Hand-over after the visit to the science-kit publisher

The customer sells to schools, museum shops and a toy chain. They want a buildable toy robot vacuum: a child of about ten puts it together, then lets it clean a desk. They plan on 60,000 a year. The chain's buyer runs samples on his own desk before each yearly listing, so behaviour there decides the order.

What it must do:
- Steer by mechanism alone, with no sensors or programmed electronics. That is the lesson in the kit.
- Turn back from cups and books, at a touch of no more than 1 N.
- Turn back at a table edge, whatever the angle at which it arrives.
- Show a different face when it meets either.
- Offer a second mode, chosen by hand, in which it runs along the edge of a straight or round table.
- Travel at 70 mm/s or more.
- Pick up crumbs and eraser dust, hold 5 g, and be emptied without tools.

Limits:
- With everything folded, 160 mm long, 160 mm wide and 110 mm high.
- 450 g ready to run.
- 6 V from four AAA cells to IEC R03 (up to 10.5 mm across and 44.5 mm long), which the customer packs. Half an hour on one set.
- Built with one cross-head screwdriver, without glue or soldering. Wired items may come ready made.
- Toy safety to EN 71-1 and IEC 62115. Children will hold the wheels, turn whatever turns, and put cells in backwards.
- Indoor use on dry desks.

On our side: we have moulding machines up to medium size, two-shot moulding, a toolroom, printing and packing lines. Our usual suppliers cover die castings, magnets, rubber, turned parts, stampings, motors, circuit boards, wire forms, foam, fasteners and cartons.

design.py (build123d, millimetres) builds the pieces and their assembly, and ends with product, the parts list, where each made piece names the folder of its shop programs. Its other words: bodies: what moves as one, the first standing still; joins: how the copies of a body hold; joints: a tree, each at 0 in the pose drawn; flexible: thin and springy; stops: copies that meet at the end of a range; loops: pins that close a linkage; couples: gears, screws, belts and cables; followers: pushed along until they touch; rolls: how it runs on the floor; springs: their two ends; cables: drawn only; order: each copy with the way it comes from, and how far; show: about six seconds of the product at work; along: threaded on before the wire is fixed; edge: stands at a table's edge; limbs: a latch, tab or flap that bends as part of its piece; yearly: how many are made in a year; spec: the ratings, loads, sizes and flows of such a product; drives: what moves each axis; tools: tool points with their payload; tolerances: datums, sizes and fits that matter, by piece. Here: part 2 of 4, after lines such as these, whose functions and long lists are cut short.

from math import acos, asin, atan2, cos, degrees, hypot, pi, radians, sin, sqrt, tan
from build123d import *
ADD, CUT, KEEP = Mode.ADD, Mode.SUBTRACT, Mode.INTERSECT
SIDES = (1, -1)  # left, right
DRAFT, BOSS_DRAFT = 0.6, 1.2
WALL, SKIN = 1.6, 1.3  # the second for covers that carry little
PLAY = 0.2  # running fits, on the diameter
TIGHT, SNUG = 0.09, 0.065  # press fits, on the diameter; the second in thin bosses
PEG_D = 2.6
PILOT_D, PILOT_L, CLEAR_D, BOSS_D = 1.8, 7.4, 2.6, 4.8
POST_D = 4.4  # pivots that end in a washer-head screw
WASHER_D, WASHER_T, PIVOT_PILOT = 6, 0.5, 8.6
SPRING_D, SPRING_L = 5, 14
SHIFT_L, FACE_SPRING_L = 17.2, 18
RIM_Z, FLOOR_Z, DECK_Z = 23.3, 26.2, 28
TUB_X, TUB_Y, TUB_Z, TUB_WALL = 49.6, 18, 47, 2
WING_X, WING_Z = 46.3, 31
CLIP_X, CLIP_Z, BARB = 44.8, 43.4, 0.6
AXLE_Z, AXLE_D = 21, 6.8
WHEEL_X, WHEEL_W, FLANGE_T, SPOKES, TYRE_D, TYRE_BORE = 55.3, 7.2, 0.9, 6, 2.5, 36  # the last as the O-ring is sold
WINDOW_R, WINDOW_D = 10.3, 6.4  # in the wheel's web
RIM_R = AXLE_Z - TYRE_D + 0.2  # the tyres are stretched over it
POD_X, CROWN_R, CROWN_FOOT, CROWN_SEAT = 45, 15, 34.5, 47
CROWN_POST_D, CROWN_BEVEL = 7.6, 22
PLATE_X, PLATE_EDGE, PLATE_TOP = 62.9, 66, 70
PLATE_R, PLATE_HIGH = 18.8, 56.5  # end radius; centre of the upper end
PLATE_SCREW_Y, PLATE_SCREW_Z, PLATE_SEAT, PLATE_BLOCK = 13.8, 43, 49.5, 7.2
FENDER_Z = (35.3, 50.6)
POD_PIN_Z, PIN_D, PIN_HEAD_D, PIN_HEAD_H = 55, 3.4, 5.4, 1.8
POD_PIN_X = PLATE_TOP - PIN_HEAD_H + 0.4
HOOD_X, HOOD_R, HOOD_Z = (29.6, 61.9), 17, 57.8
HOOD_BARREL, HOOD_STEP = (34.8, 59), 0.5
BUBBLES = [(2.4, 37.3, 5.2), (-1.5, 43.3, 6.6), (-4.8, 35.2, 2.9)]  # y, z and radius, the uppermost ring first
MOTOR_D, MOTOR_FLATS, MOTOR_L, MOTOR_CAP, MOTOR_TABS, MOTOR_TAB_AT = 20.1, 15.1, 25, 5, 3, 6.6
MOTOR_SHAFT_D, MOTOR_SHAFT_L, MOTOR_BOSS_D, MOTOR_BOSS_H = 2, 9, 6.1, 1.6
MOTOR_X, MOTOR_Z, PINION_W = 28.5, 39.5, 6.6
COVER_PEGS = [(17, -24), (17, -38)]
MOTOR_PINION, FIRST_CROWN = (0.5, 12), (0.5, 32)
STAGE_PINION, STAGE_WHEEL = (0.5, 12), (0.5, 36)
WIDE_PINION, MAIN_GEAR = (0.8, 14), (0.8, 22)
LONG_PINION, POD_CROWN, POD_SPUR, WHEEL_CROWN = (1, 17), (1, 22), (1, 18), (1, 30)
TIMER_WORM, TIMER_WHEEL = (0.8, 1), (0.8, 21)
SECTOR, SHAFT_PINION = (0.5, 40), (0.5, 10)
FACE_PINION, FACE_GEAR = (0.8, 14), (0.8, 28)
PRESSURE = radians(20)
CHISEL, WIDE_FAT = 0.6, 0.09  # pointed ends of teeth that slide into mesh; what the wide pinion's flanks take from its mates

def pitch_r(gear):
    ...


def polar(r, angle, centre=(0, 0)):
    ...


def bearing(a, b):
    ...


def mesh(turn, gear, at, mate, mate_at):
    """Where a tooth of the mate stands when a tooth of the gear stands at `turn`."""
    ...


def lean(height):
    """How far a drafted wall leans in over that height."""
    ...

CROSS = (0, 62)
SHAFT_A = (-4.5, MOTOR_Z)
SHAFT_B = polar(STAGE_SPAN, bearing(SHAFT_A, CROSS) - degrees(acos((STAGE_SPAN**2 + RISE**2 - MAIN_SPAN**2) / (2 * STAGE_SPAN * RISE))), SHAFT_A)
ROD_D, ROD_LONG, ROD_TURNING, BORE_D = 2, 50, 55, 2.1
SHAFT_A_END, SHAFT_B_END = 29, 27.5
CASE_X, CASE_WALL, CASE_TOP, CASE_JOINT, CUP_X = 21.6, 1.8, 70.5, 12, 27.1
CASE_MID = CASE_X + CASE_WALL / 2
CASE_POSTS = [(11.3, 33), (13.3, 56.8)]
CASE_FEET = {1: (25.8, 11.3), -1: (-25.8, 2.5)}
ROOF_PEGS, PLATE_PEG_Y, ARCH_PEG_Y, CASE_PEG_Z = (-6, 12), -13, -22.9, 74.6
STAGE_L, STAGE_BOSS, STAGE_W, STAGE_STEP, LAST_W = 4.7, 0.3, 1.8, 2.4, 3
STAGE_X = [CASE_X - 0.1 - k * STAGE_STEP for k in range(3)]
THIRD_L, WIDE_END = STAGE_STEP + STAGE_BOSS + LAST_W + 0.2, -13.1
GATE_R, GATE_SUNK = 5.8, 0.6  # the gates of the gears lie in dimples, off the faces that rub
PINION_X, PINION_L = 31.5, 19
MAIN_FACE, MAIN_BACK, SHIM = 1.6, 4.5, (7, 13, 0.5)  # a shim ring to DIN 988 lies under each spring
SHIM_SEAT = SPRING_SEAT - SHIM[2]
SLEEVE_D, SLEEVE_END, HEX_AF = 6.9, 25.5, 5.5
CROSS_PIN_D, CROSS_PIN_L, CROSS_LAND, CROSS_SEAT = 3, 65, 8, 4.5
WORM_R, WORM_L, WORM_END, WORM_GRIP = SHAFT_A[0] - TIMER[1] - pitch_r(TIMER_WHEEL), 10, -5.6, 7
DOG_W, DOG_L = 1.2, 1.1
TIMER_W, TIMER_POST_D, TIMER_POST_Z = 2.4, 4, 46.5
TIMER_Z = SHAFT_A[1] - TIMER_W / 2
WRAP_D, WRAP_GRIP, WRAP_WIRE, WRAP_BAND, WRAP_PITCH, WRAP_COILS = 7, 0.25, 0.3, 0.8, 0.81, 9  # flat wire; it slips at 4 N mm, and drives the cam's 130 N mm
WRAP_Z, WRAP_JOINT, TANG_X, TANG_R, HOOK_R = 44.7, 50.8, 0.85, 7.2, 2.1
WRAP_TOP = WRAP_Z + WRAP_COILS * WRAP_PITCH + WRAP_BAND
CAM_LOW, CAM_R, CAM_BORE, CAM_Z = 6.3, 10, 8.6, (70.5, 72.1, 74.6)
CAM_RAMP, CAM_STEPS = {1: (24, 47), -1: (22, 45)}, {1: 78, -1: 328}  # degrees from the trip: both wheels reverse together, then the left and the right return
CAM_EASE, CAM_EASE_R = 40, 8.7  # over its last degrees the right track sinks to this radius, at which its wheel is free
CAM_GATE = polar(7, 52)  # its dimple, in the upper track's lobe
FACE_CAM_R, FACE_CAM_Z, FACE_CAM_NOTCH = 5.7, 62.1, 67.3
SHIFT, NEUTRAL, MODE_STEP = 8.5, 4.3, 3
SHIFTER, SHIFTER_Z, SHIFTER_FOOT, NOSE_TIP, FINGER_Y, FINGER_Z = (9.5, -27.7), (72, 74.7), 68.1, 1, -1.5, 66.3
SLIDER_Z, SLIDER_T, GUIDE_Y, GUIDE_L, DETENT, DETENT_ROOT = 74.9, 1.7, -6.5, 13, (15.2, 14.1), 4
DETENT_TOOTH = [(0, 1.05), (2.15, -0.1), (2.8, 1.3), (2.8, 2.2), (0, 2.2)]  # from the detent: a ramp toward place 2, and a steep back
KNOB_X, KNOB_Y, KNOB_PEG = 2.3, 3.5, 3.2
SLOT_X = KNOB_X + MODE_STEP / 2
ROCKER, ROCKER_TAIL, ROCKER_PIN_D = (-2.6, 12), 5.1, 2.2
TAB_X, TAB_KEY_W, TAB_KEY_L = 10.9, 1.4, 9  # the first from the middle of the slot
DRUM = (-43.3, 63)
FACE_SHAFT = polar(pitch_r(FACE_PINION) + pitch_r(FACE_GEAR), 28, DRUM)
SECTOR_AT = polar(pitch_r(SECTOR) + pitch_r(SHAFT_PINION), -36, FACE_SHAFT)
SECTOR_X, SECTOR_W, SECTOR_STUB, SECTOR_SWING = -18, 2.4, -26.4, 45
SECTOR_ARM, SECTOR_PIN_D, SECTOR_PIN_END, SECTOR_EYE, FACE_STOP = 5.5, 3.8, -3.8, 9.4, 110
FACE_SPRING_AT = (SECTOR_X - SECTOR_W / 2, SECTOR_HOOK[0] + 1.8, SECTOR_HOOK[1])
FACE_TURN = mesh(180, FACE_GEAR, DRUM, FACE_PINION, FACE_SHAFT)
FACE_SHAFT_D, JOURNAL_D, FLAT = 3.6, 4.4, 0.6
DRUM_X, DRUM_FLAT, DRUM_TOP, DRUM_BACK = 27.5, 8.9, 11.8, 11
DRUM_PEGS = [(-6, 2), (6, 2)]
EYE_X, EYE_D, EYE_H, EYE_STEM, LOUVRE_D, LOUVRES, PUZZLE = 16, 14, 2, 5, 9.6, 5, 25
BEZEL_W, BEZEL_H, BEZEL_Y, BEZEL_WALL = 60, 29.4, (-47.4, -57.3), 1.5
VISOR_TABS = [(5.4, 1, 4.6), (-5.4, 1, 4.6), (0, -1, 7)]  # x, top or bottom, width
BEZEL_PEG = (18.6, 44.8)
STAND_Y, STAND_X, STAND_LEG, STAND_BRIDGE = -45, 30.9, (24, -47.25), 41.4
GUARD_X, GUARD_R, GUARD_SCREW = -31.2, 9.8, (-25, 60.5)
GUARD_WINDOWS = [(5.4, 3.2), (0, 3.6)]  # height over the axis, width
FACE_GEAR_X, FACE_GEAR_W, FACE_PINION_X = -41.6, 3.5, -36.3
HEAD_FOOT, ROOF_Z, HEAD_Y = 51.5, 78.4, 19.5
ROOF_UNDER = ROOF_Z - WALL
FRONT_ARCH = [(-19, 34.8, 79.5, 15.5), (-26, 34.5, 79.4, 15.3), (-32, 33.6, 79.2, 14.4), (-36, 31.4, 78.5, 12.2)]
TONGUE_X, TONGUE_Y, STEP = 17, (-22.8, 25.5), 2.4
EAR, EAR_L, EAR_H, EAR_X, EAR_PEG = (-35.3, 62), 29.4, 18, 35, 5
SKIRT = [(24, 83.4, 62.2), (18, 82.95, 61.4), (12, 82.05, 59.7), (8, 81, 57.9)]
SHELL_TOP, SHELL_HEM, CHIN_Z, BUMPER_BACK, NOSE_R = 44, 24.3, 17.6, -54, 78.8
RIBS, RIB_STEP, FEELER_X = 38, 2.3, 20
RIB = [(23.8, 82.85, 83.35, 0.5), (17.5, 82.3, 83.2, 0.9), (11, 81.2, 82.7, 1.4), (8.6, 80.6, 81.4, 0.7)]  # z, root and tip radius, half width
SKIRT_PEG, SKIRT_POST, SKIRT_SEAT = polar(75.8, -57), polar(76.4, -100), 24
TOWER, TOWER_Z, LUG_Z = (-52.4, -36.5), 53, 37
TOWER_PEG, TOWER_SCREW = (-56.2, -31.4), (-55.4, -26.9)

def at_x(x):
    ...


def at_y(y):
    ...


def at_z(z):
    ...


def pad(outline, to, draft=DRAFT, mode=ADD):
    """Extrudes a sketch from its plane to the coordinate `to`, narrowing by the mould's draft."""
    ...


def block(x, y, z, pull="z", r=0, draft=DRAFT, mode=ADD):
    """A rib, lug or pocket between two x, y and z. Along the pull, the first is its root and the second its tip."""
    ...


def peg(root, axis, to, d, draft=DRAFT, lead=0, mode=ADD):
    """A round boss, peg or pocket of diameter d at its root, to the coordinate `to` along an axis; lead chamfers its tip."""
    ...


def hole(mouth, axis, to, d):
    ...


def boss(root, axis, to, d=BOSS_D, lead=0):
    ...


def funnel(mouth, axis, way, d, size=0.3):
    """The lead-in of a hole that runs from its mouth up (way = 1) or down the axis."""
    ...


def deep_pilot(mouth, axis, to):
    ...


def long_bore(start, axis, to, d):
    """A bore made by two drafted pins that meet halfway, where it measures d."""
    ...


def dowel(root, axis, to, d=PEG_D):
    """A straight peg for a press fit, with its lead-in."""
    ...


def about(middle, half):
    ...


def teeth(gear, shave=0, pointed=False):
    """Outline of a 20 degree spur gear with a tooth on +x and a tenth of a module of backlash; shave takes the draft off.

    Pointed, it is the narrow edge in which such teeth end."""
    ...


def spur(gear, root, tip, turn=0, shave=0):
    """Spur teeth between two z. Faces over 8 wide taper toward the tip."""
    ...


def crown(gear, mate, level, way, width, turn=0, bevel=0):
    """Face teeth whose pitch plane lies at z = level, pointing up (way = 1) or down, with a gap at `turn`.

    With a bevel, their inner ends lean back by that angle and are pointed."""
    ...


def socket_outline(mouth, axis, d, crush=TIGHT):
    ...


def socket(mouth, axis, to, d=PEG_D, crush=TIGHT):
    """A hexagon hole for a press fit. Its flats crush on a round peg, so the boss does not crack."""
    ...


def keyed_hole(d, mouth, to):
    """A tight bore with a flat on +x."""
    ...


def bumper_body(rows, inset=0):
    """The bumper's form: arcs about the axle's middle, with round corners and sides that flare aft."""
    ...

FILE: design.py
def make_skirt():
    """Ribbed apron with the feeler, a V that climbs back on the table sideways, and backward on its keel."""
    hem, nose, half = SKIRT[-1]
    hollow = [(SKIRT_SEAT + 0.5, *SKIRT[0][1:]), *SKIRT[1:-1], (hem - 0.5, nose - 0.8, half)]
    with BuildPart() as skirt:
        add(bumper_body(SKIRT))
        fillet(skirt.edges().group_by(Axis.Z)[0], 1)
        add(bumper_body(hollow, WALL), mode=CUT)
        block(about(0, 70), (BUMPER_BACK - 0.7, -30), (0, 30), mode=CUT)
        with BuildPart():
            boss((0, 0, hem + 1), "z", 0, 2 * (nose - 0.3))
            peg((0, 0, 0), "z", hem + 1, 2 * (nose - 1.65), BOSS_DRAFT, mode=CUT)
            with BuildSketch(at_y(-70)) as vee:
                with BuildLine():
                    for s in SIDES:
                        ThreePointArc((s, 0), (s * 9, 4.9), (s * FEELER_X, hem))
                    Line((-1, 0), (1, 0))
                    Polyline((-FEELER_X, hem), (-FEELER_X - 2.4, hem + 1), (FEELER_X + 2.4, hem + 1), (FEELER_X, hem))
                make_face()
            pad(vee, -90, 0, KEEP)
        with BuildPart():  # keel
            block(about(0, 0.8), (1 - nose, 6 - nose), (hem, 0))
            with BuildSketch(at_x(-1)) as keel:
                Polygon((-nose, 0), (1.6 - nose, 0), (5.4 - nose, hem), (-nose, hem), align=None)
            pad(keel, 1, 0, KEEP)
        boss((0, 1.03 - nose, hem), "z", 0, 1.9, lead=0.2)
        with PolarLocations(0, RIBS, -90 - RIB_STEP * (RIBS - 1) / 2, RIB_STEP * RIBS):
            add(Solid.make_loft([Wire.make_polygon([(root, -width, z), (tip, 0, z), (root, width, z)]) for z, root, tip, width in RIB], ruled=True))
        pegs = [(s * SKIRT_PEG[0], SKIRT_PEG[1]) for s in SIDES]
        for x, y in (*pegs, SKIRT_POST):  # posts and pegs
            with BuildPart():
                with Locations(Location((x, y, 0), bearing((0, 0), (x, y)))):
                    block((0, 9), about(0, 0.8), (hem, SKIRT_SEAT))
                add(bumper_body(hollow, 0.8), mode=KEEP)
            boss((x, y, hem), "z", SKIRT_SEAT, 4.2)
            deep_pilot((x, y, hem), "z", SKIRT_SEAT - WALL)
        for x, y in pegs:
            dowel((x, y, SKIRT_SEAT), "z", SKIRT_SEAT + 5)
    return skirt.part


def make_spring_housing():
    """Holds the spring and plunger that keep the feeler on the table. Its top is."""
    x, y = TOWER
    sides, ends = about(x - 0.4, 5.1), (y - 5, TOWER_SCREW[1] + 2.7)
    with BuildPart() as housing:
        block(sides, ends, (WING_Z, TOWER_Z + WALL), r=2.4)
        fillet(housing.edges().group_by(Axis.Z)[-1], 1.2)
        block((x - 3.4, x + 3.4), about(y, 3.6), (WING_Z, TOWER_Z), r=1, mode=CUT)
        block((x - 3.9, x + 3.1), (y + 5, ends[1] - 1.6), (TOWER_Z + WALL, 45.5), r=1, mode=CUT)
        block((x - 1.9, x + 8), (y - 8, TOWER_SCREW[1] - 2.4), (WING_Z, 44), mode=CUT)
        block((x - 0.5, x + 8), (y, ends[1] + 2), (WING_Z, 44), mode=CUT)
        block((x - 8, x), (y - 8, y + 3.2), (WING_Z, 41), mode=CUT)
        peg((x, y, TOWER_Z + 1), "z", TOWER_Z + 6, 5.4)
        hole((x, y, TOWER_Z), "z", TOWER_Z + 6, PEG_D + PLAY)
        dowel((*TOWER_PEG, WING_Z), "z", DECK_Z + 1, 2)
        deep_pilot((*TOWER_SCREW, WING_Z), "z", 43.5)
    return housing.part


def make_plunger():
    head = TOWER_Z - SPRING_L - LUG_Z
    with BuildPart() as plunger:
        peg((0, 0, head), "z", 0.8, 5.6)
        peg((0, 0, 0.8), "z", 0, 5.5, draft=70)
        peg((0, 0, head), "z", head + SPRING_L + 8, PEG_D + 0.35, lead=0.3)
    return plunger.part


def coil(outside, wire, fitted):
    peg((0, 0, 0), "z", fitted, outside, draft=0)
    hole((0, 0, 0), "z", fitted, outside - 2 * wire)


def make_spring(sizes):
    with BuildPart() as spring:
        coil(*sizes[:3])
    return spring.part




def rod_seat(mouth, axis, floor, d=ROD_D + 0.02):
    """A drafted blind hole for a steel pin, which closes to d at its floor."""
    wide = d + 2 * lean(abs(floor - mouth))
    peg((mouth, *axis), "x", floor, wide, mode=CUT)
    funnel((mouth, *axis), "x", 1 if floor > mouth else -1, wide, 0.5)


def case_wall(side):
    """A side wall of the gearbox, with the bearing of a half shaft, a foot and four pegs."""
    inner, outer = side * CASE_X, side * (CASE_X + CASE_WALL)
    width = TUB_Y - TUB_WALL - 0.1
    with BuildSketch(at_x(inner)) as outline:
        Polygon((-width, DECK_Z), (width, DECK_Z), (width, 49), (17.6, 52), (17.6, CASE_TOP), (-27.2, CASE_TOP), (-27.2, 58), (-width, 52.5), align=None)
        fillet(outline.vertices().filter_by(lambda v: v.Y > 50), 1.5)
    pad(outline, outer, 0)
    hole((inner, *CROSS), "x", outer, SLEEVE_D)
    x, y = CASE_FEET[side]
    block((outer, x + side * 2.4), about(y, 2.2), (DECK_Z, DECK_Z + 8.4), "x")
    hole((x, y, DECK_Z), "z", DECK_Z + PILOT_L, PILOT_D)
    for y in (*ROOF_PEGS, PLATE_PEG_Y, ARCH_PEG_Y):
        dowel((side * CASE_MID, y, CASE_TOP - 1.5), "z", CASE_PEG_Z)


def make_gearbox_left():
    cup = pitch_r(FIRST_CROWN) + 2
    with BuildPart() as half:
        case_wall(1)
        with BuildPart():  # cup over the first crown, open toward the motor pinion
            peg((CASE_X + CASE_WALL, *SHAFT_A), "x", CUP_X + WALL, 2 * cup + 2.8)
            block((CASE_X, CUP_X + 3), (-TUB_Y, -TUB_Y + MOTOR_SHAFT_L + 0.5), (DECK_Z - 2, 56), "x", draft=-DRAFT, mode=CUT)
        peg((CASE_X, *SHAFT_B), "x", CUP_X + WALL, 4.6)
        peg((CASE_X, *SHAFT_A), "x", CUP_X, 2 * cup, BOSS_DRAFT, mode=CUT)
        peg((CUP_X + WALL, *SHAFT_A), "x", SHAFT_A_END + 1.8, BOSS_D)
        rod_seat(CUP_X, SHAFT_A, SHAFT_A_END + 0.7, BORE_D)
        rod_seat(CASE_X, SHAFT_B, SHAFT_B_END + 0.15)
        for post in CASE_POSTS:
            boss((CASE_X, *post), "x", CASE_JOINT - 1, BOSS_D + 0.2, lead=0.3)
            deep_pilot((CASE_JOINT - 1, *post), "x", CASE_X)
    return half.part


def make_gearbox_right():
    inner, outer = -CASE_X, -CASE_X - CASE_WALL
    with BuildPart() as half:
        case_wall(-1)
        with BuildSketch(at_x(inner)) as lobe:
            with Locations(FACE_SHAFT):
                Circle(3.2)
            with Locations((FACE_SHAFT[0] + 0.4, FACE_SHAFT[1] - 3.6)):
                SlotOverall(9.5, 5.4, rotation=-60)
        pad(lobe, outer, 0)
        hole((inner, *FACE_SHAFT), "x", outer, FACE_SHAFT_D + 2 * PLAY)
        boss((inner, *SHAFT_A), "x", WORM_END - 0.05, BOSS_D + 0.4)  # takes the worm's thrust, and places the gears on its shaft
        rod_seat(WORM_END - 0.05, SHAFT_A, WORM_END - 6, BORE_D)
        peg((outer, *SHAFT_A), "x", WORM_END - 6, BORE_D + 0.6, mode=CUT)
        boss((inner, *SHAFT_B), "x", WIDE_END - 0.2, BOSS_D + 0.3)
        boss((outer, *SHAFT_B), "x", SHAFT_B_END - ROD_LONG - WALL)
        rod_seat(WIDE_END - 0.2, SHAFT_B, SHAFT_B_END - ROD_LONG - 0.15)
        # Hook for the face's spring, with a window behind its barb
        x, y, z = FACE_SPRING_AT[0], FACE_SPRING_AT[1] + FACE_SPRING_L, FACE_SPRING_AT[2]
        block((inner, x + 1.8), (y, y + 1.7), about(z, 0.8), "x", draft=0)
        block((x + 0.5, x + 1.8), (y + 1, y + 2.7), about(z, 0.8), "x", draft=0)
        block((outer, inner), (y + 1.7, y + 3.1), about(z, 1.1), "x", draft=0, mode=CUT)
        for post in CASE_POSTS:
            peg((inner, *post), "x", CASE_JOINT, 8)
            peg((outer, *post), "x", CASE_JOINT - 1 - WALL, 5.4, mode=CUT)
            hole((CASE_JOINT, *post), "x", CASE_JOINT - 1, BOSS_D - 0.1)  # pilot of the other half's post
            hole((outer, *post), "x", CASE_JOINT, CLEAR_D)
        peg((inner, *SECTOR_AT), "x", SECTOR_X - SECTOR_W - 0.1, 7.2)
        peg((outer, *SECTOR_AT), "x", SECTOR_STUB + 0.15, 7.2)
        hole((SECTOR_X, *SECTOR_AT), "x", SECTOR_STUB, POST_D + PLAY)
        boss((outer, *GUARD_SCREW), "x", GUARD_X)
        deep_pilot((GUARD_X, *GUARD_SCREW), "x", GUARD_X + PILOT_L)
    return half.part


def make_motor_pinion():
    """Pressed flush with the end of the motor's shaft."""
    with BuildPart() as pinion:
        spur(MOTOR_PINION, 0, PINION_W)
        socket((0, 0, 0), "z", PINION_W, MOTOR_SHAFT_D, SNUG)
        funnel((0, 0, 0), "z", 1, MOTOR_SHAFT_D)
    return pinion.part


def make_first_crown():
    """Its teeth's pitch plane is z = 0."""
    face = -1.25 * FIRST_CROWN[0]
    pitch_x = MOTOR_X - pitch_r(MOTOR_PINION)
    with BuildPart() as gear:
        peg((0, 0, face), "z", face - 1.4, 2 * pitch_r(FIRST_CROWN) + 2.4, draft=0)
        crown(FIRST_CROWN, MOTOR_PINION, 0, 1, 1.15)
        spur(STAGE_PINION, face - 1.4, STAGE_X[1] + 0.1 - pitch_x)
        peg((0, 0, face), "z", CUP_X - 0.2 - pitch_x, 4.4)
        hole((0, 0, -8), "z", 2, BORE_D)
        funnel((0, 0, STAGE_X[1] + 0.1 - pitch_x), "z", 1, BORE_D)
    return gear.part


def stage_wheel(width=STAGE_W):
    peg((0, 0, STAGE_BOSS), "z", 0, 4.5)
    spur(STAGE_WHEEL, STAGE_BOSS, STAGE_BOSS + width)
    peg((GATE_R, 0, STAGE_BOSS), "z", STAGE_BOSS + GATE_SUNK, 2.4, draft=20, mode=CUT)


def make_second_gear():
    with BuildPart() as gear:
        stage_wheel()
        spur(STAGE_PINION, STAGE_BOSS + STAGE_W, STAGE_L)
        hole((0, 0, 0), "z", STAGE_L, BORE_D)
        funnel((0, 0, STAGE_L), "z", -1, BORE_D)
    return gear.part


def make_third_gear():
    """Pressed on its shaft until it meets the worm, which its two dogs drive."""
    with BuildPart() as gear:
        stage_wheel()
        spur(STAGE_PINION, STAGE_BOSS + STAGE_W, THIRD_L)
        with Locations(Rot(0, 0, THIRD_TURN)):
            block(about(0, 2.15), about(0, DOG_W / 2), (THIRD_L, THIRD_L + DOG_L), draft=5)
        hole((0, 0, THIRD_L), "z", THIRD_L + DOG_L, ROD_D + 0.5)
        socket((0, 0, 0), "z", THIRD_L, ROD_D, SNUG)
        funnel((0, 0, THIRD_L), "z", -1, ROD_D, 0.25)
    return gear.part


def make_worm():
    """One left-hand start, so that its thrust bears on the right half of the gearbox. Its sleeve is the stop of the third gear."""
    m, end = TIMER_WORM[0], STAGE_X[1] - THIRD_L
    pitch, root, turns = pi * m, WORM_R - 1.25 * m, 3
    with BuildLine() as path:
        Helix(pitch, 2 * turns * pitch, WORM_R, (0, 0, -turns * pitch), lefthand=True)
    with BuildPart() as worm:
        with BuildSketch(Plane.XZ) as thread:
            flank = [(r, 0.21 * pitch - (r - WORM_R) * tan(PRESSURE)) for r in (root - 0.1, WORM_R + m)]
            with Locations((0, -turns * pitch)):
                Polygon(*[(r, -half) for r, half in flank], *flank[::-1], align=None)
        sweep(thread.sketch, path.line, is_frenet=True)
        block(about(0, 5), about(0, 5), about(0, WORM_L / 2), draft=0, mode=KEEP)
        peg((0, 0, WORM_END), "z", end, 2 * root, draft=0)
        peg((0, 0, end - 4), "z", end - 2.8, 2 * (WORM_R + m) + 0.2, draft=0)  # collar for the gate, and to grip it by
        socket((0, 0, WORM_END), "z", WORM_END + WORM_GRIP, ROD_D, SNUG)
        peg((0, 0, end), "z", WORM_END + WORM_GRIP, ROD_D + 0.45, mode=CUT)
        block(about(0, 3), about(0, (DOG_W + 0.1) / 2), (end, end - DOG_L - 0.2), draft=0, mode=CUT)
        funnel((0, 0, WORM_END), "z", 1, ROD_D)
    return worm.part


def make_wide_gear():
    """Both main gears slide along its pinion and stay in mesh."""
    length = STAGE_X[2] - WIDE_END
    with BuildPart() as gear:
        stage_wheel(LAST_W)
        spur(WIDE_PINION, STAGE_BOSS + LAST_W, length, shave=-WIDE_FAT)
        long_bore((0, 0, 0), "z", length, BORE_D - 0.04)
        funnel((0, 0, length), "z", -1, BORE_D + 0.3)
    return gear.part


def make_main_gear():
    """A lever's finger bears on its inner face and a spring on its back. Its journal ends in a hexagon for the long pinion."""
    with BuildPart() as gear:
        spur(MAIN_GEAR, MAIN_FACE + 0.2, MAIN_BACK, shave=WIDE_FAT)
        peg((0, 0, MAIN_FACE + 0.2), "z", MAIN_FACE, 14.8, draft=45)
        peg((0, 0, MAIN_FACE), "z", 0.15, CROSS_PIN_D + 2.8)  # meets the other half shaft
        peg((0, 0, MAIN_BACK), "z", SHIM_SEAT, SHIM[1] + 0.3, mode=CUT)
        peg((0, 0, SHIM_SEAT), "z", SLEEVE_END, SLEEVE_D)
        with BuildSketch(at_z(SLEEVE_END)) as hexagon:
            RegularPolygon(HEX_AF / 2, 6, major_radius=False)
        pad(hexagon, PINION_X, 0)
        chamfer(gear.faces().sort_by(Axis.Z)[-1].edges(), 0.4)
        hole((0, 0, 0), "z", CROSS_LAND, CROSS_PIN_D + 0.1)
        peg((0, 0, PINION_X), "z", CROSS_LAND, CROSS_PIN_D + 0.65, mode=CUT)
        funnel((0, 0, 0.15), "z", 1, CROSS_PIN_D + 0.1)
    return gear.part


def make_long_pinion():
    """A little shorter than the crown is wide inside: inboard it drives forward, slid outboard it runs free, then reverses.

    Its teeth are pointed at both ends, so that they find the crown's gaps."""
    sleeve, taper = SLEEVE_END - PINION_X, lean(PINION_L)
    sections = [(0, 0, True), (CHISEL, 0, False), (PINION_L - CHISEL, taper, False), (PINION_L, taper, True)]
    with BuildPart() as pinion:
        add(Solid.make_loft([Pos(0, 0, z) * teeth(LONG_PINION, shave + 0.1 * pointed, pointed).outer_wire() for z, shave, pointed in sections], ruled=True))
        peg((0, 0, PINION_L), "z", 2, 11.2, mode=CUT)
        peg((0, 0, 2), "z", PINION_L + 0.6, 6.2, lead=0.3)
        for k in range(3):
            with Locations(Rot(0, 0, 60 + 120 * k)):
                block((2.4, 6.2), about(0, 0.7), (2, PINION_L - 0.6))
        peg((0, 0, PINION_L + 0.6), "z", CROSS_SEAT + WALL, 2.6, mode=CUT)
        peg((0, 0, 0), "z", sleeve, HEX_AF + 4)
        socket((0, 0, sleeve), "z", 0, HEX_AF)
        pad(socket_outline((0, 0, sleeve), "z", HEX_AF + 0.15), sleeve + 2.8, mode=CUT)
        funnel((0, 0, sleeve), "z", 1, HEX_AF, 0.6)
        socket((0, 0, 0), "z", CROSS_SEAT, CROSS_PIN_D, SNUG)
        funnel((0, 0, 0), "z", 1, CROSS_PIN_D)
    return pinion.part


def make_timer_wheel():
    """Its hub is the wrap spring's driving drum, and the cam's lower bearing."""
    with BuildPart() as gear:
        spur(TIMER_WHEEL, TIMER_Z, TIMER_Z + TIMER_W)
        peg((0, 0, TIMER_Z + TIMER_W), "z", WRAP_Z, WRAP_D + 1.5)
        peg((0, 0, WRAP_Z), "z", WRAP_JOINT, WRAP_D, draft=0, lead=0.15)
        peg((0, 0, TIMER_Z), "z", TIMER_POST_Z, TIMER_POST_D + PLAY, mode=CUT)
        hole((0, 0, TIMER_POST_Z), "z", WRAP_JOINT, TIMER_POST_D)
        funnel((0, 0, TIMER_Z), "z", 1, TIMER_POST_D + PLAY)
        peg((GATE_R, 0, TIMER_Z), "z", TIMER_Z + GATE_SUNK, 2.4, draft=20, mode=CUT)
    return gear.part


def make_wrap_spring():
    """Wound right-handed and tight on both drums, so that the wheel's drag winds it tighter. Holding its lower tang lets the wheel slip.

    Its flat wire bridges the joint of the drums. Its tangs are set to each other on a gauge pin, for they time the cam."""
    with BuildPart() as spring:
        peg((0, 0, WRAP_Z), "z", WRAP_TOP, WRAP_D + 2 * WRAP_WIRE, draft=0)
        hole((0, 0, WRAP_Z), "z", WRAP_TOP, WRAP_D)
        block(about(TANG_X, WRAP_WIRE / 2), (WRAP_D / 2, TANG_R), (WRAP_Z, WRAP_Z + WRAP_BAND), draft=0)
        block(about(-TANG_X, WRAP_WIRE / 2), (WRAP_D / 2, HOOK_R), (WRAP_TOP - WRAP_BAND, WRAP_TOP), draft=0)
    return spring.part


def cam_track(side, z):
    """The track of one lever: a ramp that shifts its wheel into reverse, and a step that lets it back.

    The right one sinks before its step. In place 2 it so sets its half shaft down on the mode rocker, and the slider stays in its detent."""
    nose = 90 - 90 * side
    start, end, step = (nose + angle for angle in (*CAM_RAMP[side], CAM_STEPS[side]))
    ease, brink = (CAM_EASE, CAM_EASE_R) if side < 0 else (0, CAM_R)
    with BuildSketch(at_z(z)) as track:
        with BuildLine():
            ThreePointArc(polar(CAM_LOW, start), polar((CAM_LOW + CAM_R) / 2, (start + end) / 2), polar(CAM_R, end))
            CenterArc((0, 0), CAM_R, end, step - ease - end)
            if ease:
                ThreePointArc(polar(CAM_R, step - ease), polar((CAM_R + brink) / 2, step - ease / 2), polar(brink, step))
            Line(polar(brink, step), polar(CAM_LOW, step))
            CenterArc((0, 0), CAM_LOW, step, 360 + start - step)
        make_face()
    return track


def make_timer_cam():
    """Turns clockwise. The upper track works the left lever, the lower one the right, and the end face of its collar the face's sector."""
    under, between, top = CAM_Z
    with BuildPart() as cam:
        peg((0, 0, under), "z", FACE_CAM_Z, 2 * FACE_CAM_R)
        with BuildPart(mode=CUT):  # the sector's pin rests in this notch
            with BuildSketch(at_z(FACE_CAM_Z)) as notch:
                Polygon((0, 0), *[polar(12, angle) for angle in (105, 185, 265)], align=None)
            pad(notch, FACE_CAM_NOTCH)
            with BuildSketch(at_x(0)) as flank:
                Polygon((-4.6, FACE_CAM_Z), (12, FACE_CAM_Z), (12, FACE_CAM_NOTCH), (0.8, FACE_CAM_NOTCH), align=None)
            pad(flank, -12, 0, KEEP)
        pad(cam_track(-1, under), between, 0)
        pad(cam_track(1, between), top, 0)
        peg((0, 0, under), "z", WRAP_TOP + 0.1, WRAP_D + 2 * lean(under - WRAP_TOP - 0.1))
        peg((0, 0, WRAP_TOP + 0.1), "z", WRAP_JOINT, WRAP_D, draft=0, lead=0.15)
        dowel((0, 0, WRAP_JOINT), "z", TIMER_POST_Z + 0.6, TIMER_POST_D - 0.15)
        with BuildSketch(at_z(WRAP_JOINT)) as groove:  # for the wrap spring's upper tang
            Polygon((-TANG_X - 0.28, HOOK_R - 0.1), (-TANG_X + 0.28, HOOK_R - 0.1), (-TANG_X + 0.3, 3), (0.5, 4), (-TANG_X - 0.35, 4), align=None)
        pad(groove, WRAP_TOP + 0.05, 0, CUT)
        peg((0, 0, top), "z", FACE_CAM_NOTCH + WALL, CAM_BORE, mode=CUT)
        funnel((0, 0, top), "z", -1, CAM_BORE)
        peg((*CAM_GATE, top), "z", top - GATE_SUNK, 2.4, draft=20, mode=CUT)
        peg((0, 0, top), "z", WRAP_TOP + WALL, 4.3, mode=CUT)
        peg((0, 0, TIMER_POST_Z + 0.6), "z", WRAP_TOP + WALL, 1.8, mode=CUT)
    return cam.part


def make_sector():
    """Built along its stub axle, with +x up and +y aft. The timer's cam presses its pin down, and a spring at its eye brings it back."""
    pin, eye = 90 - SECTOR_SWING / 2, 180 - SECTOR_SWING / 2
    with BuildPart() as sector:
        spur(SECTOR, 0, SECTOR_W)
        with BuildSketch(at_z(-1)) as bare:
            Polygon((0, 0), *[polar(20, a) for a in (-40.5, 50, 140, 238.5)], align=None)
            Circle(3.8, mode=CUT)
            SlotCenterPoint(polar(SECTOR_ARM / 2, pin), polar(SECTOR_ARM, pin), SECTOR_PIN_D + 0.8, mode=CUT)
        pad(bare, SECTOR_W + 1, 0, CUT)
        with BuildSketch(at_z(0)) as arm:
            SlotCenterPoint(polar(SECTOR_EYE / 2, eye), polar(SECTOR_EYE, eye), 3.6)
        pad(arm, SECTOR_W, 0)
        hole((*polar(SECTOR_EYE, eye), 0), "z", SECTOR_W, 1.6)
        dowel((0, 0, SECTOR_W), "z", SECTOR_X - SECTOR_STUB, POST_D + 0.05)
        deep_pilot((0, 0, SECTOR_X - SECTOR_STUB), "z", 0)
        peg((*polar(SECTOR_ARM, pin), 0), "z", SECTOR_X - SECTOR_PIN_END, SECTOR_PIN_D, draft=2.3, lead=0.2)
        peg((*polar(SECTOR_ARM, pin), SECTOR_W), "z", -SECTOR_W, WALL, mode=CUT)
    return sector.part


def make_face_shaft():
    start, end = SECTOR_X + 0.2, FACE_PINION_X - 11
    with BuildPart() as shaft:
        spur(SHAFT_PINION, 0, start + CASE_X - 0.2, FACE_TURN - mesh(90, SECTOR, SECTOR_AT, SHAFT_PINION, FACE_SHAFT))
        peg((0, 0, start + CASE_X - 0.2), "z", start - FACE_PINION_X, FACE_SHAFT_D + 0.25, draft=0.5)
        dowel((0, 0, start - FACE_PINION_X), "z", start - end, FACE_SHAFT_D - 0.2)
        block((FACE_SHAFT_D / 2 - 0.1 - FLAT, 3), about(0, 3), (start - FACE_PINION_X, start - end), draft=0, mode=CUT)
    return shaft.part


def make_motor_cover():
    half, front, rear = MOTOR_FLATS / 2 + 0.1, -TUB_Y - MOTOR_L + 0.1, -TUB_Y - 0.1
    with BuildPart() as cover:
        for grow, ends, mode in ((1.3, (front, rear), ADD), (0, (front - 1, rear + 1), CUT)):
            with BuildPart(mode=mode):
                peg((MOTOR_X, ends[0] - 1, MOTOR_Z), "y", ends[1] + 1, MOTOR_D + 0.1 + 2 * grow, draft=0)
                block(about(MOTOR_X, 12), (ends[0] - 1, ends[1] + 1), (DECK_Z, MOTOR_Z), draft=0)
                block(about(MOTOR_X, half + grow + lean(18)), ends, (DECK_Z, MOTOR_Z + MOTOR_D), mode=KEEP)
        block((COVER_PEGS[0][0] - 2.6, MOTOR_X - half - 1), (COVER_PEGS[1][1] - 2.6, COVER_PEGS[0][1] + 2.6), (DECK_Z, DECK_Z + WALL), r=1)
        for x, y in COVER_PEGS:
            dowel((x, y, DECK_Z), "z", RIM_Z + 1.2)
        for y in (-37, -30.5, -24):
            block((MOTOR_X + half + 0.6, MOTOR_X + half + 2.2), about(y, 0.7), (DECK_Z, MOTOR_Z + 6.5))
        with BuildPart():  # crossed ribs on the shoulder
            with BuildSketch(at_z(MOTOR_Z + 6)) as lattice:
                for y in (-33.75, -27.25):
                    with Locations((MOTOR_X + 5, y)):
                        for s in SIDES:
                            Rectangle(9, 0.9, rotation=45 * s)
            pad(lattice, MOTOR_Z + MOTOR_D, 0)
            peg((MOTOR_X, front, MOTOR_Z), "y", rear, MOTOR_D + 3.7, draft=0, mode=KEEP)
            hole((MOTOR_X, front, MOTOR_Z), "y", rear, MOTOR_D + 1.5)
    return cover.part


# Pods


def make_pod_crown():
    """The bevel on its teeth leaves the pinion free over 1.6 of its stroke."""
    level = CROSS[1] - pitch_r(LONG_PINION)
    top = level - 1.25 * POD_CROWN[0]
    with BuildPart() as gear:
        peg((0, 0, top - 3), "z", top - 1.2, 2 * CROWN_R)
        peg((0, 0, top - 1.2), "z", top, 2 * CROWN_R - 3.2)
        crown(POD_CROWN, LONG_PINION, level, 1, 2.3, bevel=CROWN_BEVEL)
        spur(POD_SPUR, top - 3, CROWN_FOOT)
        peg((0, 0, top), "z", CROWN_SEAT, 12, mode=CUT)
        peg((0, 0, CROWN_FOOT), "z", CROWN_SEAT - WALL, CROWN_POST_D + PLAY, mode=CUT)
        funnel((0, 0, CROWN_FOOT), "z", 1, CROWN_POST_D + PLAY, 0.2)
        hole((0, 0, CROWN_FOOT), "z", CROWN_SEAT, POST_D + 0.5)
    return gear.part


def make_wheel():
    """z points outboard. Both tyres lie in one groove."""
    flange, inside = RIM_R + 1.5, RIM_R - WALL
    groove = [(flange, 0), (flange, FLANGE_T), (RIM_R, FLANGE_T + 0.2), (RIM_R, WHEEL_W - FLANGE_T - 0.2), (flange, WHEEL_W - FLANGE_T), (flange, WHEEL_W)]
    with BuildPart() as wheel:
        with BuildSketch(Plane.XZ) as web:
            Polygon((0, -4.8), (5.2, -4.8), (5.3, 0), *groove, (inside, WHEEL_W), (inside - 0.1, WALL), (5.3, WALL), (5.2, WHEEL_W), (0, WHEEL_W), align=None)
        revolve(web.sketch, Axis.Z)
        for k in range(SPOKES):
            with Locations(Rot(0, 0, 360 * (k + 0.5) / SPOKES)):
                block((4.6, RIM_R - 1), about(0, 0.6), (WALL, WHEEL_W - 1.4))
        with BuildSketch(at_z(WALL)) as windows:
            with PolarLocations(WINDOW_R, SPOKES):
                Circle(WINDOW_D / 2)
        pad(windows, 0, mode=CUT)
        with BuildSketch(at_z(WALL)) as pads:  # three lugs thicken the rim
            Circle(inside + 0.5)
            Circle(inside - 1.3, mode=CUT)
            with BuildSketch(mode=KEEP):
                with PolarLocations(inside, 3, 0):
                    Rectangle(8, 9)
        pad(pads, WHEEL_W)
        crown(WHEEL_CROWN, POD_SPUR, POD_X + pitch_r(POD_SPUR) - WHEEL_X + 0.05, -1, 2.3)
        peg((0, 0, WHEEL_W), "z", -4.8, AXLE_D + 0.55, mode=CUT)
    return wheel.part


def make_tyre():
    with BuildPart() as tyre:
        Torus(AXLE_Z - TYRE_D / 2, TYRE_D / 2)
    return tyre.part

def dome(length, r, foot, edge, top, corner):
    """A crowned oblong along y, from z = foot to top, between the centres y = 0 and y = length."""
    with BuildSketch(Plane.XZ) as half:
        with BuildLine():
            Polyline((0, top), (0, foot), (r, foot), (r - lean(edge - foot), edge))
            TangentArc((0, top), (r - lean(edge - foot), edge), tangent=(1, 0))
        make_face()
        fillet(half.vertices().group_by(Axis.X)[-2], corner)
    profile = half.sketch.face()
    end, side = Solid.revolve(profile, 180, Axis.Z), Solid.extrude(profile, (0, length, 0))
    return side.fuse(side.mirror(Plane.YZ), Pos(0, length) * end, Rot(0, 0, 180) * end)


def make_pod_plate():
    """Built about the axle: z points outboard and y up."""
    length, screw_y, pin_y = PLATE_HIGH - AXLE_Z, PLATE_SCREW_Z - AXLE_Z, POD_PIN_Z - AXLE_Z
    low, high = (z - AXLE_Z for z in FENDER_Z)
    with BuildPart() as plate:
        add(Pos(0, 0.8) * dome(length - 0.8, PLATE_R, PLATE_X, PLATE_EDGE, PLATE_TOP, 1.2))
        add(Pos(0, 0.8) * dome(length - 0.8, PLATE_R - SKIN, PLATE_X - 1, PLATE_EDGE - 1, PLATE_TOP - SKIN, 0.5), mode=CUT)
        for s in SIDES:
            with BuildSketch(at_x(s * (PLATE_R - SKIN))) as fender:
                Polygon((low, PLATE_X + 0.5), (low + 0.2, TUB_X + 0.1), (high - 3.6, TUB_X + 0.1), (high - 0.1, TUB_X + 3.8), (high, PLATE_X + 0.5), align=None)
            with BuildPart():
                pad(fender, s * PLATE_R, 0)
                block((s * (PLATE_R - SKIN), s * (PLATE_R - 0.01)), (0, length), (PLATE_X + 0.5, TUB_X), mode=KEEP)
            with BuildPart():
                peg((s * PLATE_SCREW_Y, screw_y, PLATE_TOP), "z", PLATE_SEAT, 7.8)
                block((s * PLATE_SCREW_Y, s * (PLATE_R - 0.5)), about(screw_y, 2.9), (PLATE_TOP, TUB_X + 0.2))
                add(Pos(0, 0.8) * dome(length - 0.8, PLATE_R - 0.3, PLATE_SEAT - 1, PLATE_EDGE - 0.6, PLATE_TOP - 0.8, 0.5), mode=KEEP)
            peg((s * PLATE_SCREW_Y, screw_y, PLATE_TOP), "z", PLATE_SEAT + WALL, 5.2, mode=CUT)
            hole((s * PLATE_SCREW_Y, screw_y, PLATE_SEAT), "z", PLATE_TOP, CLEAR_D)
            block((s * 7.5, s * (PLATE_R - 1.1)), about(screw_y, 1.6), (PLATE_TOP, PLATE_EDGE - 1.2), mode=CUT)
        with BuildPart():  # three raised rings, like bubbles
            with BuildSketch(at_z(PLATE_TOP - 1.2)) as rings:
                for y, z, r in BUBBLES[::-1]:
                    with Locations((y, z - AXLE_Z)):
                        Circle(r + 0.5)
                        Circle(r - 0.5, mode=CUT)
            pad(rings, PLATE_TOP + 1, 0)
            add(Pos(0, 0.8, 0.35) * dome(length - 0.8, PLATE_R, PLATE_X, PLATE_EDGE, PLATE_TOP, 1.2), mode=KEEP)
        peg((0, 0, PLATE_TOP - 1), "z", WHEEL_X + WHEEL_W + 0.2, 9)
        peg((0, 0, WHEEL_X + WHEEL_W + 0.2), "z", TUB_X - 2, AXLE_D + 0.3, lead=0.4)
        peg((0, 0, TUB_X - 2), "z", PLATE_TOP - 2.6, 4, mode=CUT)
        with Locations((0, 0, PLATE_TOP + 7.2)):
            Sphere(8.2, rotation=(90, 0, 0), mode=CUT)
        peg((0, pin_y, PLATE_TOP - 1), "z", HOOD_X[1] + 0.05, 7.4)
        peg((0, pin_y, PLATE_TOP), "z", POD_PIN_X, PIN_HEAD_D + 0.7, draft=8, mode=CUT)
        peg((0, pin_y, HOOD_X[1]), "z", POD_PIN_X - PIN_D, PIN_D + 1.7, draft=9, mode=CUT)
        socket((0, pin_y, PLATE_TOP), "z", HOOD_X[1], PIN_D)
    return plate.part


def slotted_head():
    peg((0, 0, 0), "z", PIN_HEAD_H, PIN_HEAD_D, lead=0.4)
    block(about(0, 4), about(0, 0.55), (PIN_HEAD_H, 0.8), mode=CUT)


def make_pod_pin():
    with BuildPart() as pin:
        slotted_head()
        dowel((0, 0, 0), "z", HOOD_X[1] - WALL - POD_PIN_X, PIN_D)
    return pin.part


def hood_outline(x, r, foot):
    with BuildSketch(at_x(x)) as outline:
        with BuildLine():
            start = polar(r, DRAFT, (0, HOOD_Z))
            base = start[0] + lean(start[1] - foot)
            Polyline((-start[0], start[1]), (-base, foot), (base, foot), start)
            ThreePointArc(start, (0, HOOD_Z + r), (-start[0], start[1]))
        make_face()
    return outline


def make_pod_cover():
    inner, outer = HOOD_X
    face = TUB_Y - lean(CLIP_Z - DECK_Z) + 0.15
    with BuildPart() as cover:
        # A barrel between two narrower ends, hollowed to one wall
        for (near, far), r, mode in (
            ((inner, outer + 0.08), HOOD_R - HOOD_STEP, ADD), (HOOD_BARREL, HOOD_R, ADD),
            ((inner - 2, outer - 1.45), HOOD_R - HOOD_STEP - 1.4, CUT), ((HOOD_BARREL[0] + 1.4, HOOD_BARREL[1] - 1.4), HOOD_R - 1.4, CUT),
        ):
            with BuildPart(mode=mode):
                pad(hood_outline(near - 1, r, TUB_Z), far + 1, 0)
                block((near, far), about(0, 25), (TUB_Z, 80), mode=KEEP)
        for end in SIDES:  # bulges beside the crown's disc, which run down to the foot
            block(about(CLIP_X, 4.4), (end * (HOOD_R - 0.6), end * (HOOD_R + 0.7)), (TUB_Z, 54), r=0.5)
        hole((outer + 1, 0, POD_PIN_Z), "x", outer - 2, PIN_D + PLAY)
        for end in SIDES:  # clips
            for s in SIDES:
                block((CLIP_X + s * 2.3, CLIP_X + s * 3.9), (end * (HOOD_R - 0.5), end * (face + 1.1)), (TUB_Z + 0.05, TUB_Z + 1.8))
                block((CLIP_X + s * 2.3, CLIP_X + s * 3.9), (end * face, end * (face + 1.1)), (TUB_Z + 0.05, CLIP_Z - 1.7))
            block(about(CLIP_X, 3), (end * (face + 0.03), end * (face + 1.07)), (CLIP_Z - 0.05, CLIP_Z - 1.7))
    return cover.part


# Face


def drum_body(depth, corner, inset=0):
    """Half of the drum, from its seam at y = 0."""
    with BuildPart() as half:
        with BuildSketch(at_y(0)) as seam:
            with Locations((0, (DRUM_TOP - DRUM_FLAT) / 2)):
                SlotOverall(2 * (DRUM_X - inset), DRUM_TOP + DRUM_FLAT - 2 * inset)
        pad(seam, depth - inset * depth / abs(depth))
        fillet(half.faces().sort_by(Axis.Y)[-(depth > 0)].edges(), corner - inset)
    return half.part


def make_drum_front():
    """Built about the drum's axis. The cheerful eyes sit in front and the puzzled ones underneath."""
    with BuildPart() as drum:
        add(drum_body(-DRUM_FLAT, 6))
        for s in SIDES:
            peg((s * EYE_X, -3, 0), "y", -DRUM_FLAT, EYE_D + 0.4)
        add(drum_body(-DRUM_FLAT, 6, 1.5), mode=CUT)
        for s in SIDES:
            peg((s * EYE_X, -DRUM_FLAT + 1.5, 0), "y", -DRUM_FLAT + 3, EYE_STEM + 2.6)
            hole((s * EYE_X, -DRUM_FLAT, 0), "y", 0, EYE_STEM - TIGHT)
            for end in SIDES:  # seat of a lower eye, which reaches over the seam
                block(about(s * EYE_X, 4), (0, 4 * end), (-DRUM_FLAT, -DRUM_FLAT + 1.7), "y")
            block(about(s * EYE_X, 4), (-5.9, 4), (-DRUM_FLAT + 1.4, -DRUM_FLAT + 2.5), "y")
            hole((s * EYE_X, 0, -DRUM_FLAT - 1), "z", -DRUM_FLAT + 2.5, EYE_STEM - TIGHT)
            block(about(s * VISOR_TABS[0][0], 2.6), (0, -1), (DRUM_TOP - 2, DRUM_TOP + 1), "y", mode=CUT)  # notches to prise it open
        dowel((DRUM_X - 1.2, 0, 0), "x", STAND_X, JOURNAL_D)
        dowel((-DRUM_X + 1.2, 0, 0), "x", FACE_GEAR_X - FACE_GEAR_W, JOURNAL_D)
        block((FACE_GEAR_X - 5, GUARD_X - CASE_WALL - 0.2), (-JOURNAL_D, FLAT - JOURNAL_D / 2), about(0, 3), "y", draft=0, mode=CUT)
        for x, z in DRUM_PEGS:
            boss((x, -DRUM_FLAT + 1, z), "y", 0, BOSS_D + 0.8)
            socket((x, 0, z), "y", -4.7, crush=SNUG)
            peg((x, 0, z), "y", -1.3, PEG_D + 0.8, draft=20, mode=CUT)
    return drum.part


def make_drum_rear():
    with BuildPart() as drum:
        add(drum_body(DRUM_BACK, 8))
        add(drum_body(DRUM_BACK, 8, 1.5), mode=CUT)
        for s in SIDES:
            block(about(s * EYE_X, 4.15), (0, 4.15), (-DRUM_FLAT - 1, -DRUM_FLAT + 2.7), "y", mode=CUT)
            block(about(s * (DRUM_X - 1), 2), (0, JOURNAL_D / 2 + 0.15), about(0, JOURNAL_D / 2 + 0.15), "y", mode=CUT)  # clears the journal
        for x, z in DRUM_PEGS:
            peg((x, DRUM_BACK - 1, z), "y", 0, 3.8)
            dowel((x, 0, z), "y", -4.5)
    return drum.part


def make_eye():
    pitch = LOUVRE_D / LOUVRES
    with BuildPart() as eye:
        peg((0, 0, 0), "z", EYE_H - 0.4, EYE_D)
        fillet(eye.edges().sort_by(Axis.Z)[-1], 0.9)
        peg((0, 0, EYE_H - 0.4), "z", EYE_H, LOUVRE_D + 2.2, draft=20)
        hole((0, 0, EYE_H), "z", 1, LOUVRE_D)
        with BuildPart():
            with BuildSketch(at_x(-EYE_D / 2)) as slats:
                with GridLocations(pitch, 0, LOUVRES, 1):
                    Polygon((-0.4 * pitch, 1), (0.42 * pitch, 1), (0.1 * pitch, EYE_H - 0.2), (-0.38 * pitch, EYE_H - 0.2), align=None)
            pad(slats, EYE_D / 2, 0)
            peg((0, 0, 0), "z", EYE_H, LOUVRE_D + 0.2, draft=0, mode=KEEP)
        dowel((0, 0, 0), "z", -3, EYE_STEM)
        hole((0, 0, -3), "z", 0, 2.2)
    return eye.part


def bezel_outline(y, inset):
    with BuildSketch(at_y(y)) as outline:
        with Locations((0, DRUM[1])):
            SlotOverall(BEZEL_W - 2 * inset, BEZEL_H - 2 * inset)
    return outline


def make_face_frame():
    rear, front = BEZEL_Y
    with BuildPart() as frame:
        pad(bezel_outline(rear, 0), front, 1)
        fillet(frame.faces().sort_by(Axis.Y)[0].edges(), 0.5)
        pad(bezel_outline(front, BEZEL_WALL), rear, 1, CUT)
        pad(bezel_outline(front, 1.1 + TIGHT / 2), front + 0.8, 0, CUT)  # rebate for the visor
        for x, up, width in VISOR_TABS:
            block(about(x, width / 2 + 0.1), (front, front + 2.2), about(DRUM[1] + up * BEZEL_H / 2, 2), "y", mode=CUT)
        for s in SIDES:
            block((s * (BEZEL_W / 2 - 1.3), s * (BEZEL_W / 2 - 0.2)), (rear, DRUM[0] - JOURNAL_D / 2 - 0.1), about(DRUM[1], JOURNAL_D / 2), "y")  # shuts the bearing
            x, z = s * BEZEL_PEG[0], BEZEL_PEG[1]
            block(about(x, 2), (rear, rear - 2), (z - 2, DRUM[1] - BEZEL_H / 2 + 1.5), "y", r=0.8)
            dowel((x, rear, z), "y", STAND_Y + 0.5)
    return frame.part


def make_visor():
    front = BEZEL_Y[1]
    with BuildPart() as visor:
        pad(bezel_outline(front + 0.8, 1.1), front - 0.4, 0)
        chamfer(visor.faces().sort_by(Axis.Y)[0].edges(), 0.35)
        for x, up, width in VISOR_TABS:
            block(about(x, width / 2), (front - 0.4, front + 2.1), (DRUM[1] + up * (BEZEL_H / 2 - 1.5), DRUM[1] + up * (BEZEL_H / 2 - 0.1)), "y")
    return visor.part


def make_face_stand():
    leg_x, leg_y = STAND_LEG
    half = [(leg_x - 2.8, STAND_BRIDGE), (leg_x - 2.8, DECK_Z), (leg_x + 2.8, DECK_Z), (leg_x + 2.8, 48.5), (STAND_X, 54), (STAND_X, DRUM[1] + 5)]
    with BuildPart() as stand:
        with BuildSketch(at_y(STAND_Y)) as plate:
            Polygon(*half, *[(-x, z) for x, z in half[::-1]], align=None)
            with Locations((0, DRUM[1] + 5)):
                RectangleRounded(2 * DRUM_X + 0.6, 2 * (13.4 + 5), 11, mode=CUT)
        pad(plate, BEZEL_Y[0])
        for s in SIDES:
            block(about(s * leg_x, 2.8), (STAND_Y, 2 * leg_y - STAND_Y), (DECK_Z, STAND_BRIDGE + 1), "y")
            hole((s * leg_x, leg_y, DECK_Z), "z", DECK_Z + PILOT_L, PILOT_D)
            block((s * (DRUM_X + 0.3), s * STAND_X), (STAND_Y, DRUM[0] + 4), about(DRUM[1], 5), "y")
            block((s * (DRUM_X - 1), s * (STAND_X + 1)), (BEZEL_Y[0], DRUM[0]), about(DRUM[1], JOURNAL_D / 2 + 0.15), "y", mode=CUT)
            hole((s * (DRUM_X - 1), *DRUM), "x", s * (STAND_X + 1), JOURNAL_D + PLAY)
            socket((s * BEZEL_PEG[0], STAND_Y, BEZEL_PEG[1]), "y", BEZEL_Y[0])
    return stand.part


def guard_window(rise, width, y):
    with BuildSketch(at_y(y)) as window:
        with Locations((GUARD_X - 5.4, DRUM[1] + rise)):
            SlotOverall(6.2, width)
    return window


def make_gear_guard():
    """Shields the face gear's hub, and holds the drum and the face shaft at their distance."""
    outer = GUARD_X - CASE_WALL
    with BuildPart() as guard:
        with BuildSketch(at_x(GUARD_X)) as flange:
            with Locations(DRUM):
                Circle(GUARD_R)
            with Locations(GUARD_SCREW):
                Circle(3)
            Polygon((DRUM[0], DRUM[1] - 6), (GUARD_SCREW[0], GUARD_SCREW[1] - 3), (FACE_SHAFT[0] + 3.4, GUARD_SCREW[1] + 2), (FACE_SHAFT[0] + 3.4, FACE_SHAFT[1] + 1.6), (FACE_SHAFT[0] - 3.4, FACE_SHAFT[1] + 1.6), (FACE_SHAFT[0] - 3.4, DRUM[1] + 5), align=None)
        pad(flange, outer, 0)
        with BuildSketch(at_x(outer)) as shield:
            with Locations(DRUM):
                Circle(GUARD_R)
                Circle(GUARD_R - WALL, mode=CUT)
            Polygon(DRUM, *[polar(20, a, DRUM) for a in (65, 130, 200)], align=None, mode=KEEP)
        pad(shield, FACE_GEAR_X + 0.4)
        block((outer, FACE_PINION_X + 0.2), about(FACE_SHAFT[0], 3.4), (FACE_SHAFT[1] - 3.4, FACE_SHAFT[1] + 1.6), "x")
        block((FACE_PINION_X, GUARD_X), about(FACE_SHAFT[0], FACE_SHAFT_D / 2 + 0.2), (FACE_SHAFT[1], FACE_SHAFT[1] + 4), "x", mode=CUT)
        peg((FACE_PINION_X, *FACE_SHAFT), "x", GUARD_X, FACE_SHAFT_D + 0.42, mode=CUT)
        with BuildSketch(at_x(outer)) as stops:  # for the face gear's rib, so that a thumb never loads the fine teeth
            for angle, s in ((0, 1), (-FACE_STOP, -1)):
                with Locations(Location(DRUM, angle)):
                    with Locations((5.8, s * 2.05)):
                        Rectangle(3, 2.4)
        pad(stops, outer - 3.3)
        hole((GUARD_X, *DRUM), "x", outer, JOURNAL_D + PLAY)
        hole((GUARD_X, *GUARD_SCREW), "x", outer, CLEAR_D)
        for rise, width in GUARD_WINDOWS:
            pad(guard_window(rise, width, DRUM[0] - GUARD_R - 1), DRUM[0] - 2, mode=CUT)
    return guard.part


def make_face_gear():
    hub = GUARD_X - CASE_WALL - 0.5 - FACE_GEAR_X
    with BuildPart() as gear:
        spur(FACE_GEAR, 0, FACE_GEAR_W)
        peg((0, 0, FACE_GEAR_W), "z", WALL, 17.2, mode=CUT)
        peg((0, 0, WALL), "z", FACE_GEAR_W, 7.6)
        peg((0, 0, 0), "z", -hub, 7.6)
        block((-6.8, -3), about(0, 0.9), (0, -hub))  # meets the guard's stops
        keyed_hole(JOURNAL_D, -hub, FACE_GEAR_W)
    return gear.part


def make_face_pinion():
    """The outer teeth drive the face gear; the inner ones are a thumb wheel that rolls the face by hand."""
    with BuildPart() as pinion:
        spur(FACE_PINION, 0, 4.1, 180 / FACE_PINION[1])
        peg((0, 0, 4.1), "z", 5.1, 13.2, draft=0)
        spur(FACE_PINION, 5.1, 11)
        keyed_hole(FACE_SHAFT_D - 0.2, 0, 11)
    return pinion.part


# Head


def head_section(y, half, top, r, foot):
    with BuildSketch(at_y(y)) as section:
        slim = half - lean(top - foot)
        Polygon((-half, foot), (half, foot), (slim, top), (-slim, top), align=None)
        fillet(section.vertices().group_by(Axis.Y)[-1], r)
    return section


def head_body(rows, foot, inset=0):
    return Solid.make_loft([head_section(y, half - inset, top - inset, r - inset, foot - inset).sketch.face().outer_wire() for y, half, top, r in rows])


def head_socket(x, y, root):
    """A slit socket, whose jaws spring on a peg of the gearbox."""
    boss((x, y, root), "z", CASE_TOP, BOSS_D + 0.2)
    socket((x, y, CASE_TOP), "z", CASE_PEG_Z + 0.2, crush=SNUG)
    peg((x, y, CASE_TOP), "z", CASE_TOP + 1.3, PEG_D + 0.8, draft=20, mode=CUT)
    block(about(x, 3), about(y, 0.6), (CASE_TOP, CASE_PEG_Z + 0.2), mode=CUT)


def lever_post(at, floor):
    """The pivot of a lever that hangs under the roof."""
    peg((*at, SLIDER_Z), "z", SHIFTER_FOOT - 0.15, POST_D + 0.1, lead=0.3)
    deep_pilot((*at, SHIFTER_FOOT - 0.15), "z", floor)


def lever_hub(at):
    peg((*at, SHIFTER_Z[0]), "z", SHIFTER_FOOT, 6.8)
    peg((*at, SHIFTER_Z[1]), "z", SHIFTER_FOOT, POST_D + PLAY + 0.05, mode=CUT)


def make_top_cover():
    with BuildPart() as cover:
        pad(head_section(-HEAD_Y, 34.3, ROOF_Z, 15, HEAD_FOOT), HEAD_Y, 0)
        block(about(0, 40), about(0, HEAD_Y), (HEAD_FOOT, ROOF_Z + 1), mode=KEEP)
        pad(head_section(-HEAD_Y - 1, 34.3 - WALL, ROOF_UNDER, 15 - WALL, HEAD_FOOT - 1), HEAD_Y + 1, 0, CUT)
        block(about(0, TONGUE_X), TONGUE_Y, (ROOF_UNDER, ROOF_Z), r=2, draft=0)
        for s in SIDES:
            pad(hood_outline(s * (HOOD_X[0] - 0.3), HOOD_R - HOOD_STEP + 0.15, TUB_Z), s * 40, 0, CUT)
            for y in ROOF_PEGS:
                head_socket(s * CASE_MID, y, ROOF_UNDER + 0.3)
            block(about(SLOT_X + s * TAB_X, (TAB_KEY_W - SNUG) / 2), about(KNOB_Y, (TAB_KEY_L - SNUG) / 2), (ROOF_Z, ROOF_UNDER), r=0.4, draft=0, mode=CUT)
        block(about(SLOT_X, MODE_STEP / 2 + 2.05), about(KNOB_Y, 5.3), (ROOF_Z, ROOF_UNDER), r=0.5, draft=0, mode=CUT)
        block(about(SLOT_X, GUIDE_L / 2), about(GUIDE_Y, 0.8), (ROOF_UNDER, SLIDER_Z), draft=0)  # guides the slider plate
        with BuildSketch(at_z(ROOF_UNDER)) as tooth:  # the detent bears on its back in place 2, against the shift spring
            with Locations(DETENT):
                Polygon(*DETENT_TOOTH, align=None)
            fillet(tooth.vertices(), 0.2)
        pad(tooth, SLIDER_Z, 0)
        peg((*ROCKER, ROOF_UNDER), "z", SLIDER_Z, WASHER_D - 0.4)  # pivot of the mode rocker
        lever_post(ROCKER, ROOF_UNDER)
    return cover.part


def make_front_arch():
    front = FRONT_ARCH[-1][0] + 0.5
    with BuildPart() as arch:
        add(head_body(FRONT_ARCH, HEAD_FOOT))
        block(about(0, 40), (front - 0.25, -HEAD_Y - 0.05), (HEAD_FOOT, 82), mode=KEEP)
        with BuildPart():  # the left ear
            with BuildSketch(at_x(STAND_X)) as ear:
                with Locations(EAR):
                    SlotOverall(EAR_L, EAR_H)
                    Rectangle(EAR_L / 2, EAR[1] - HEAD_FOOT, align=(Align.MIN, Align.MAX))  # runs down to the foot
            pad(ear, EAR_X, 0)
            block((STAND_X + 0.3, EAR_X + 0.02), (EAR[0] - EAR_L, EAR[0] + EAR_L / 2 - 0.02), (HEAD_FOOT, ROOF_Z), mode=KEEP)
        add(head_body([(y + (y > -20) - (y < -35) / 10, *rest) for y, *rest in FRONT_ARCH], HEAD_FOOT, 1.8), mode=CUT)
        block((-40, -26.5), (-40, -21.3), (HEAD_FOOT - 1, FACE_SHAFT[1] + 2.6), mode=CUT)  # the face shaft and the guard pass here
        block(about(0, TONGUE_X + 0.15), (TONGUE_Y[0] - 0.15, 0), (82, ROOF_UNDER), r=2.1, mode=CUT)
        block(about(0, TONGUE_X + STEP), (TONGUE_Y[0] - STEP, 0), (82, ROOF_Z + 0.3), r=3.5, mode=CUT)
        for s in SIDES:
            head_socket(s * CASE_MID, ARCH_PEG_Y, ROOF_Z - 0.6)
            socket((EAR_X + 1, EAR[0] + s * EAR_PEG, EAR[1]), "x", STAND_X)
        block((SECTOR_X - SECTOR_W - 0.3, SECTOR_X), about(ARCH_PEG_Y, 3), (CASE_TOP, CASE_PEG_Z), mode=CUT)  # clears the sector
        block((EAR_X - 1, EAR_X + 2.3), (EAR[0] - EAR_L / 2 + 0.3, EAR[0] - EAR_L / 2 + 1.6), about(EAR[1], 1.45), draft=0)  # tab in the cap's notch
    return arch.part


def make_ear_cap():
    """z points outboard and y along the head."""
    length, r = EAR_L - EAR_H, EAR_H / 2 - 0.8
    with BuildPart() as cap:
        add(Pos(0, -length / 2) * dome(length, r, 0, 2.4, 3.2, 1.2))
        add(Pos(0, -length / 2) * dome(length, r - 1.3, -1, 1.2, 1.9, 0.4), mode=CUT)
        for s in SIDES:
            peg((0, s * EAR_PEG, 2.2), "z", 0, 3.6)
            dowel((0, s * EAR_PEG, 0), "z", -3.6)
        block(about(0, 2.9), (EAR_L / 2 - 3.7, EAR_L / 2 - 1.6), (2.2, 0))
        block(about(0, 1.6), (EAR_L / 2 - 2.4, EAR_L / 2), (0, 4), draft=0, mode=CUT)  # notch for the arch's tab
    return cap.part
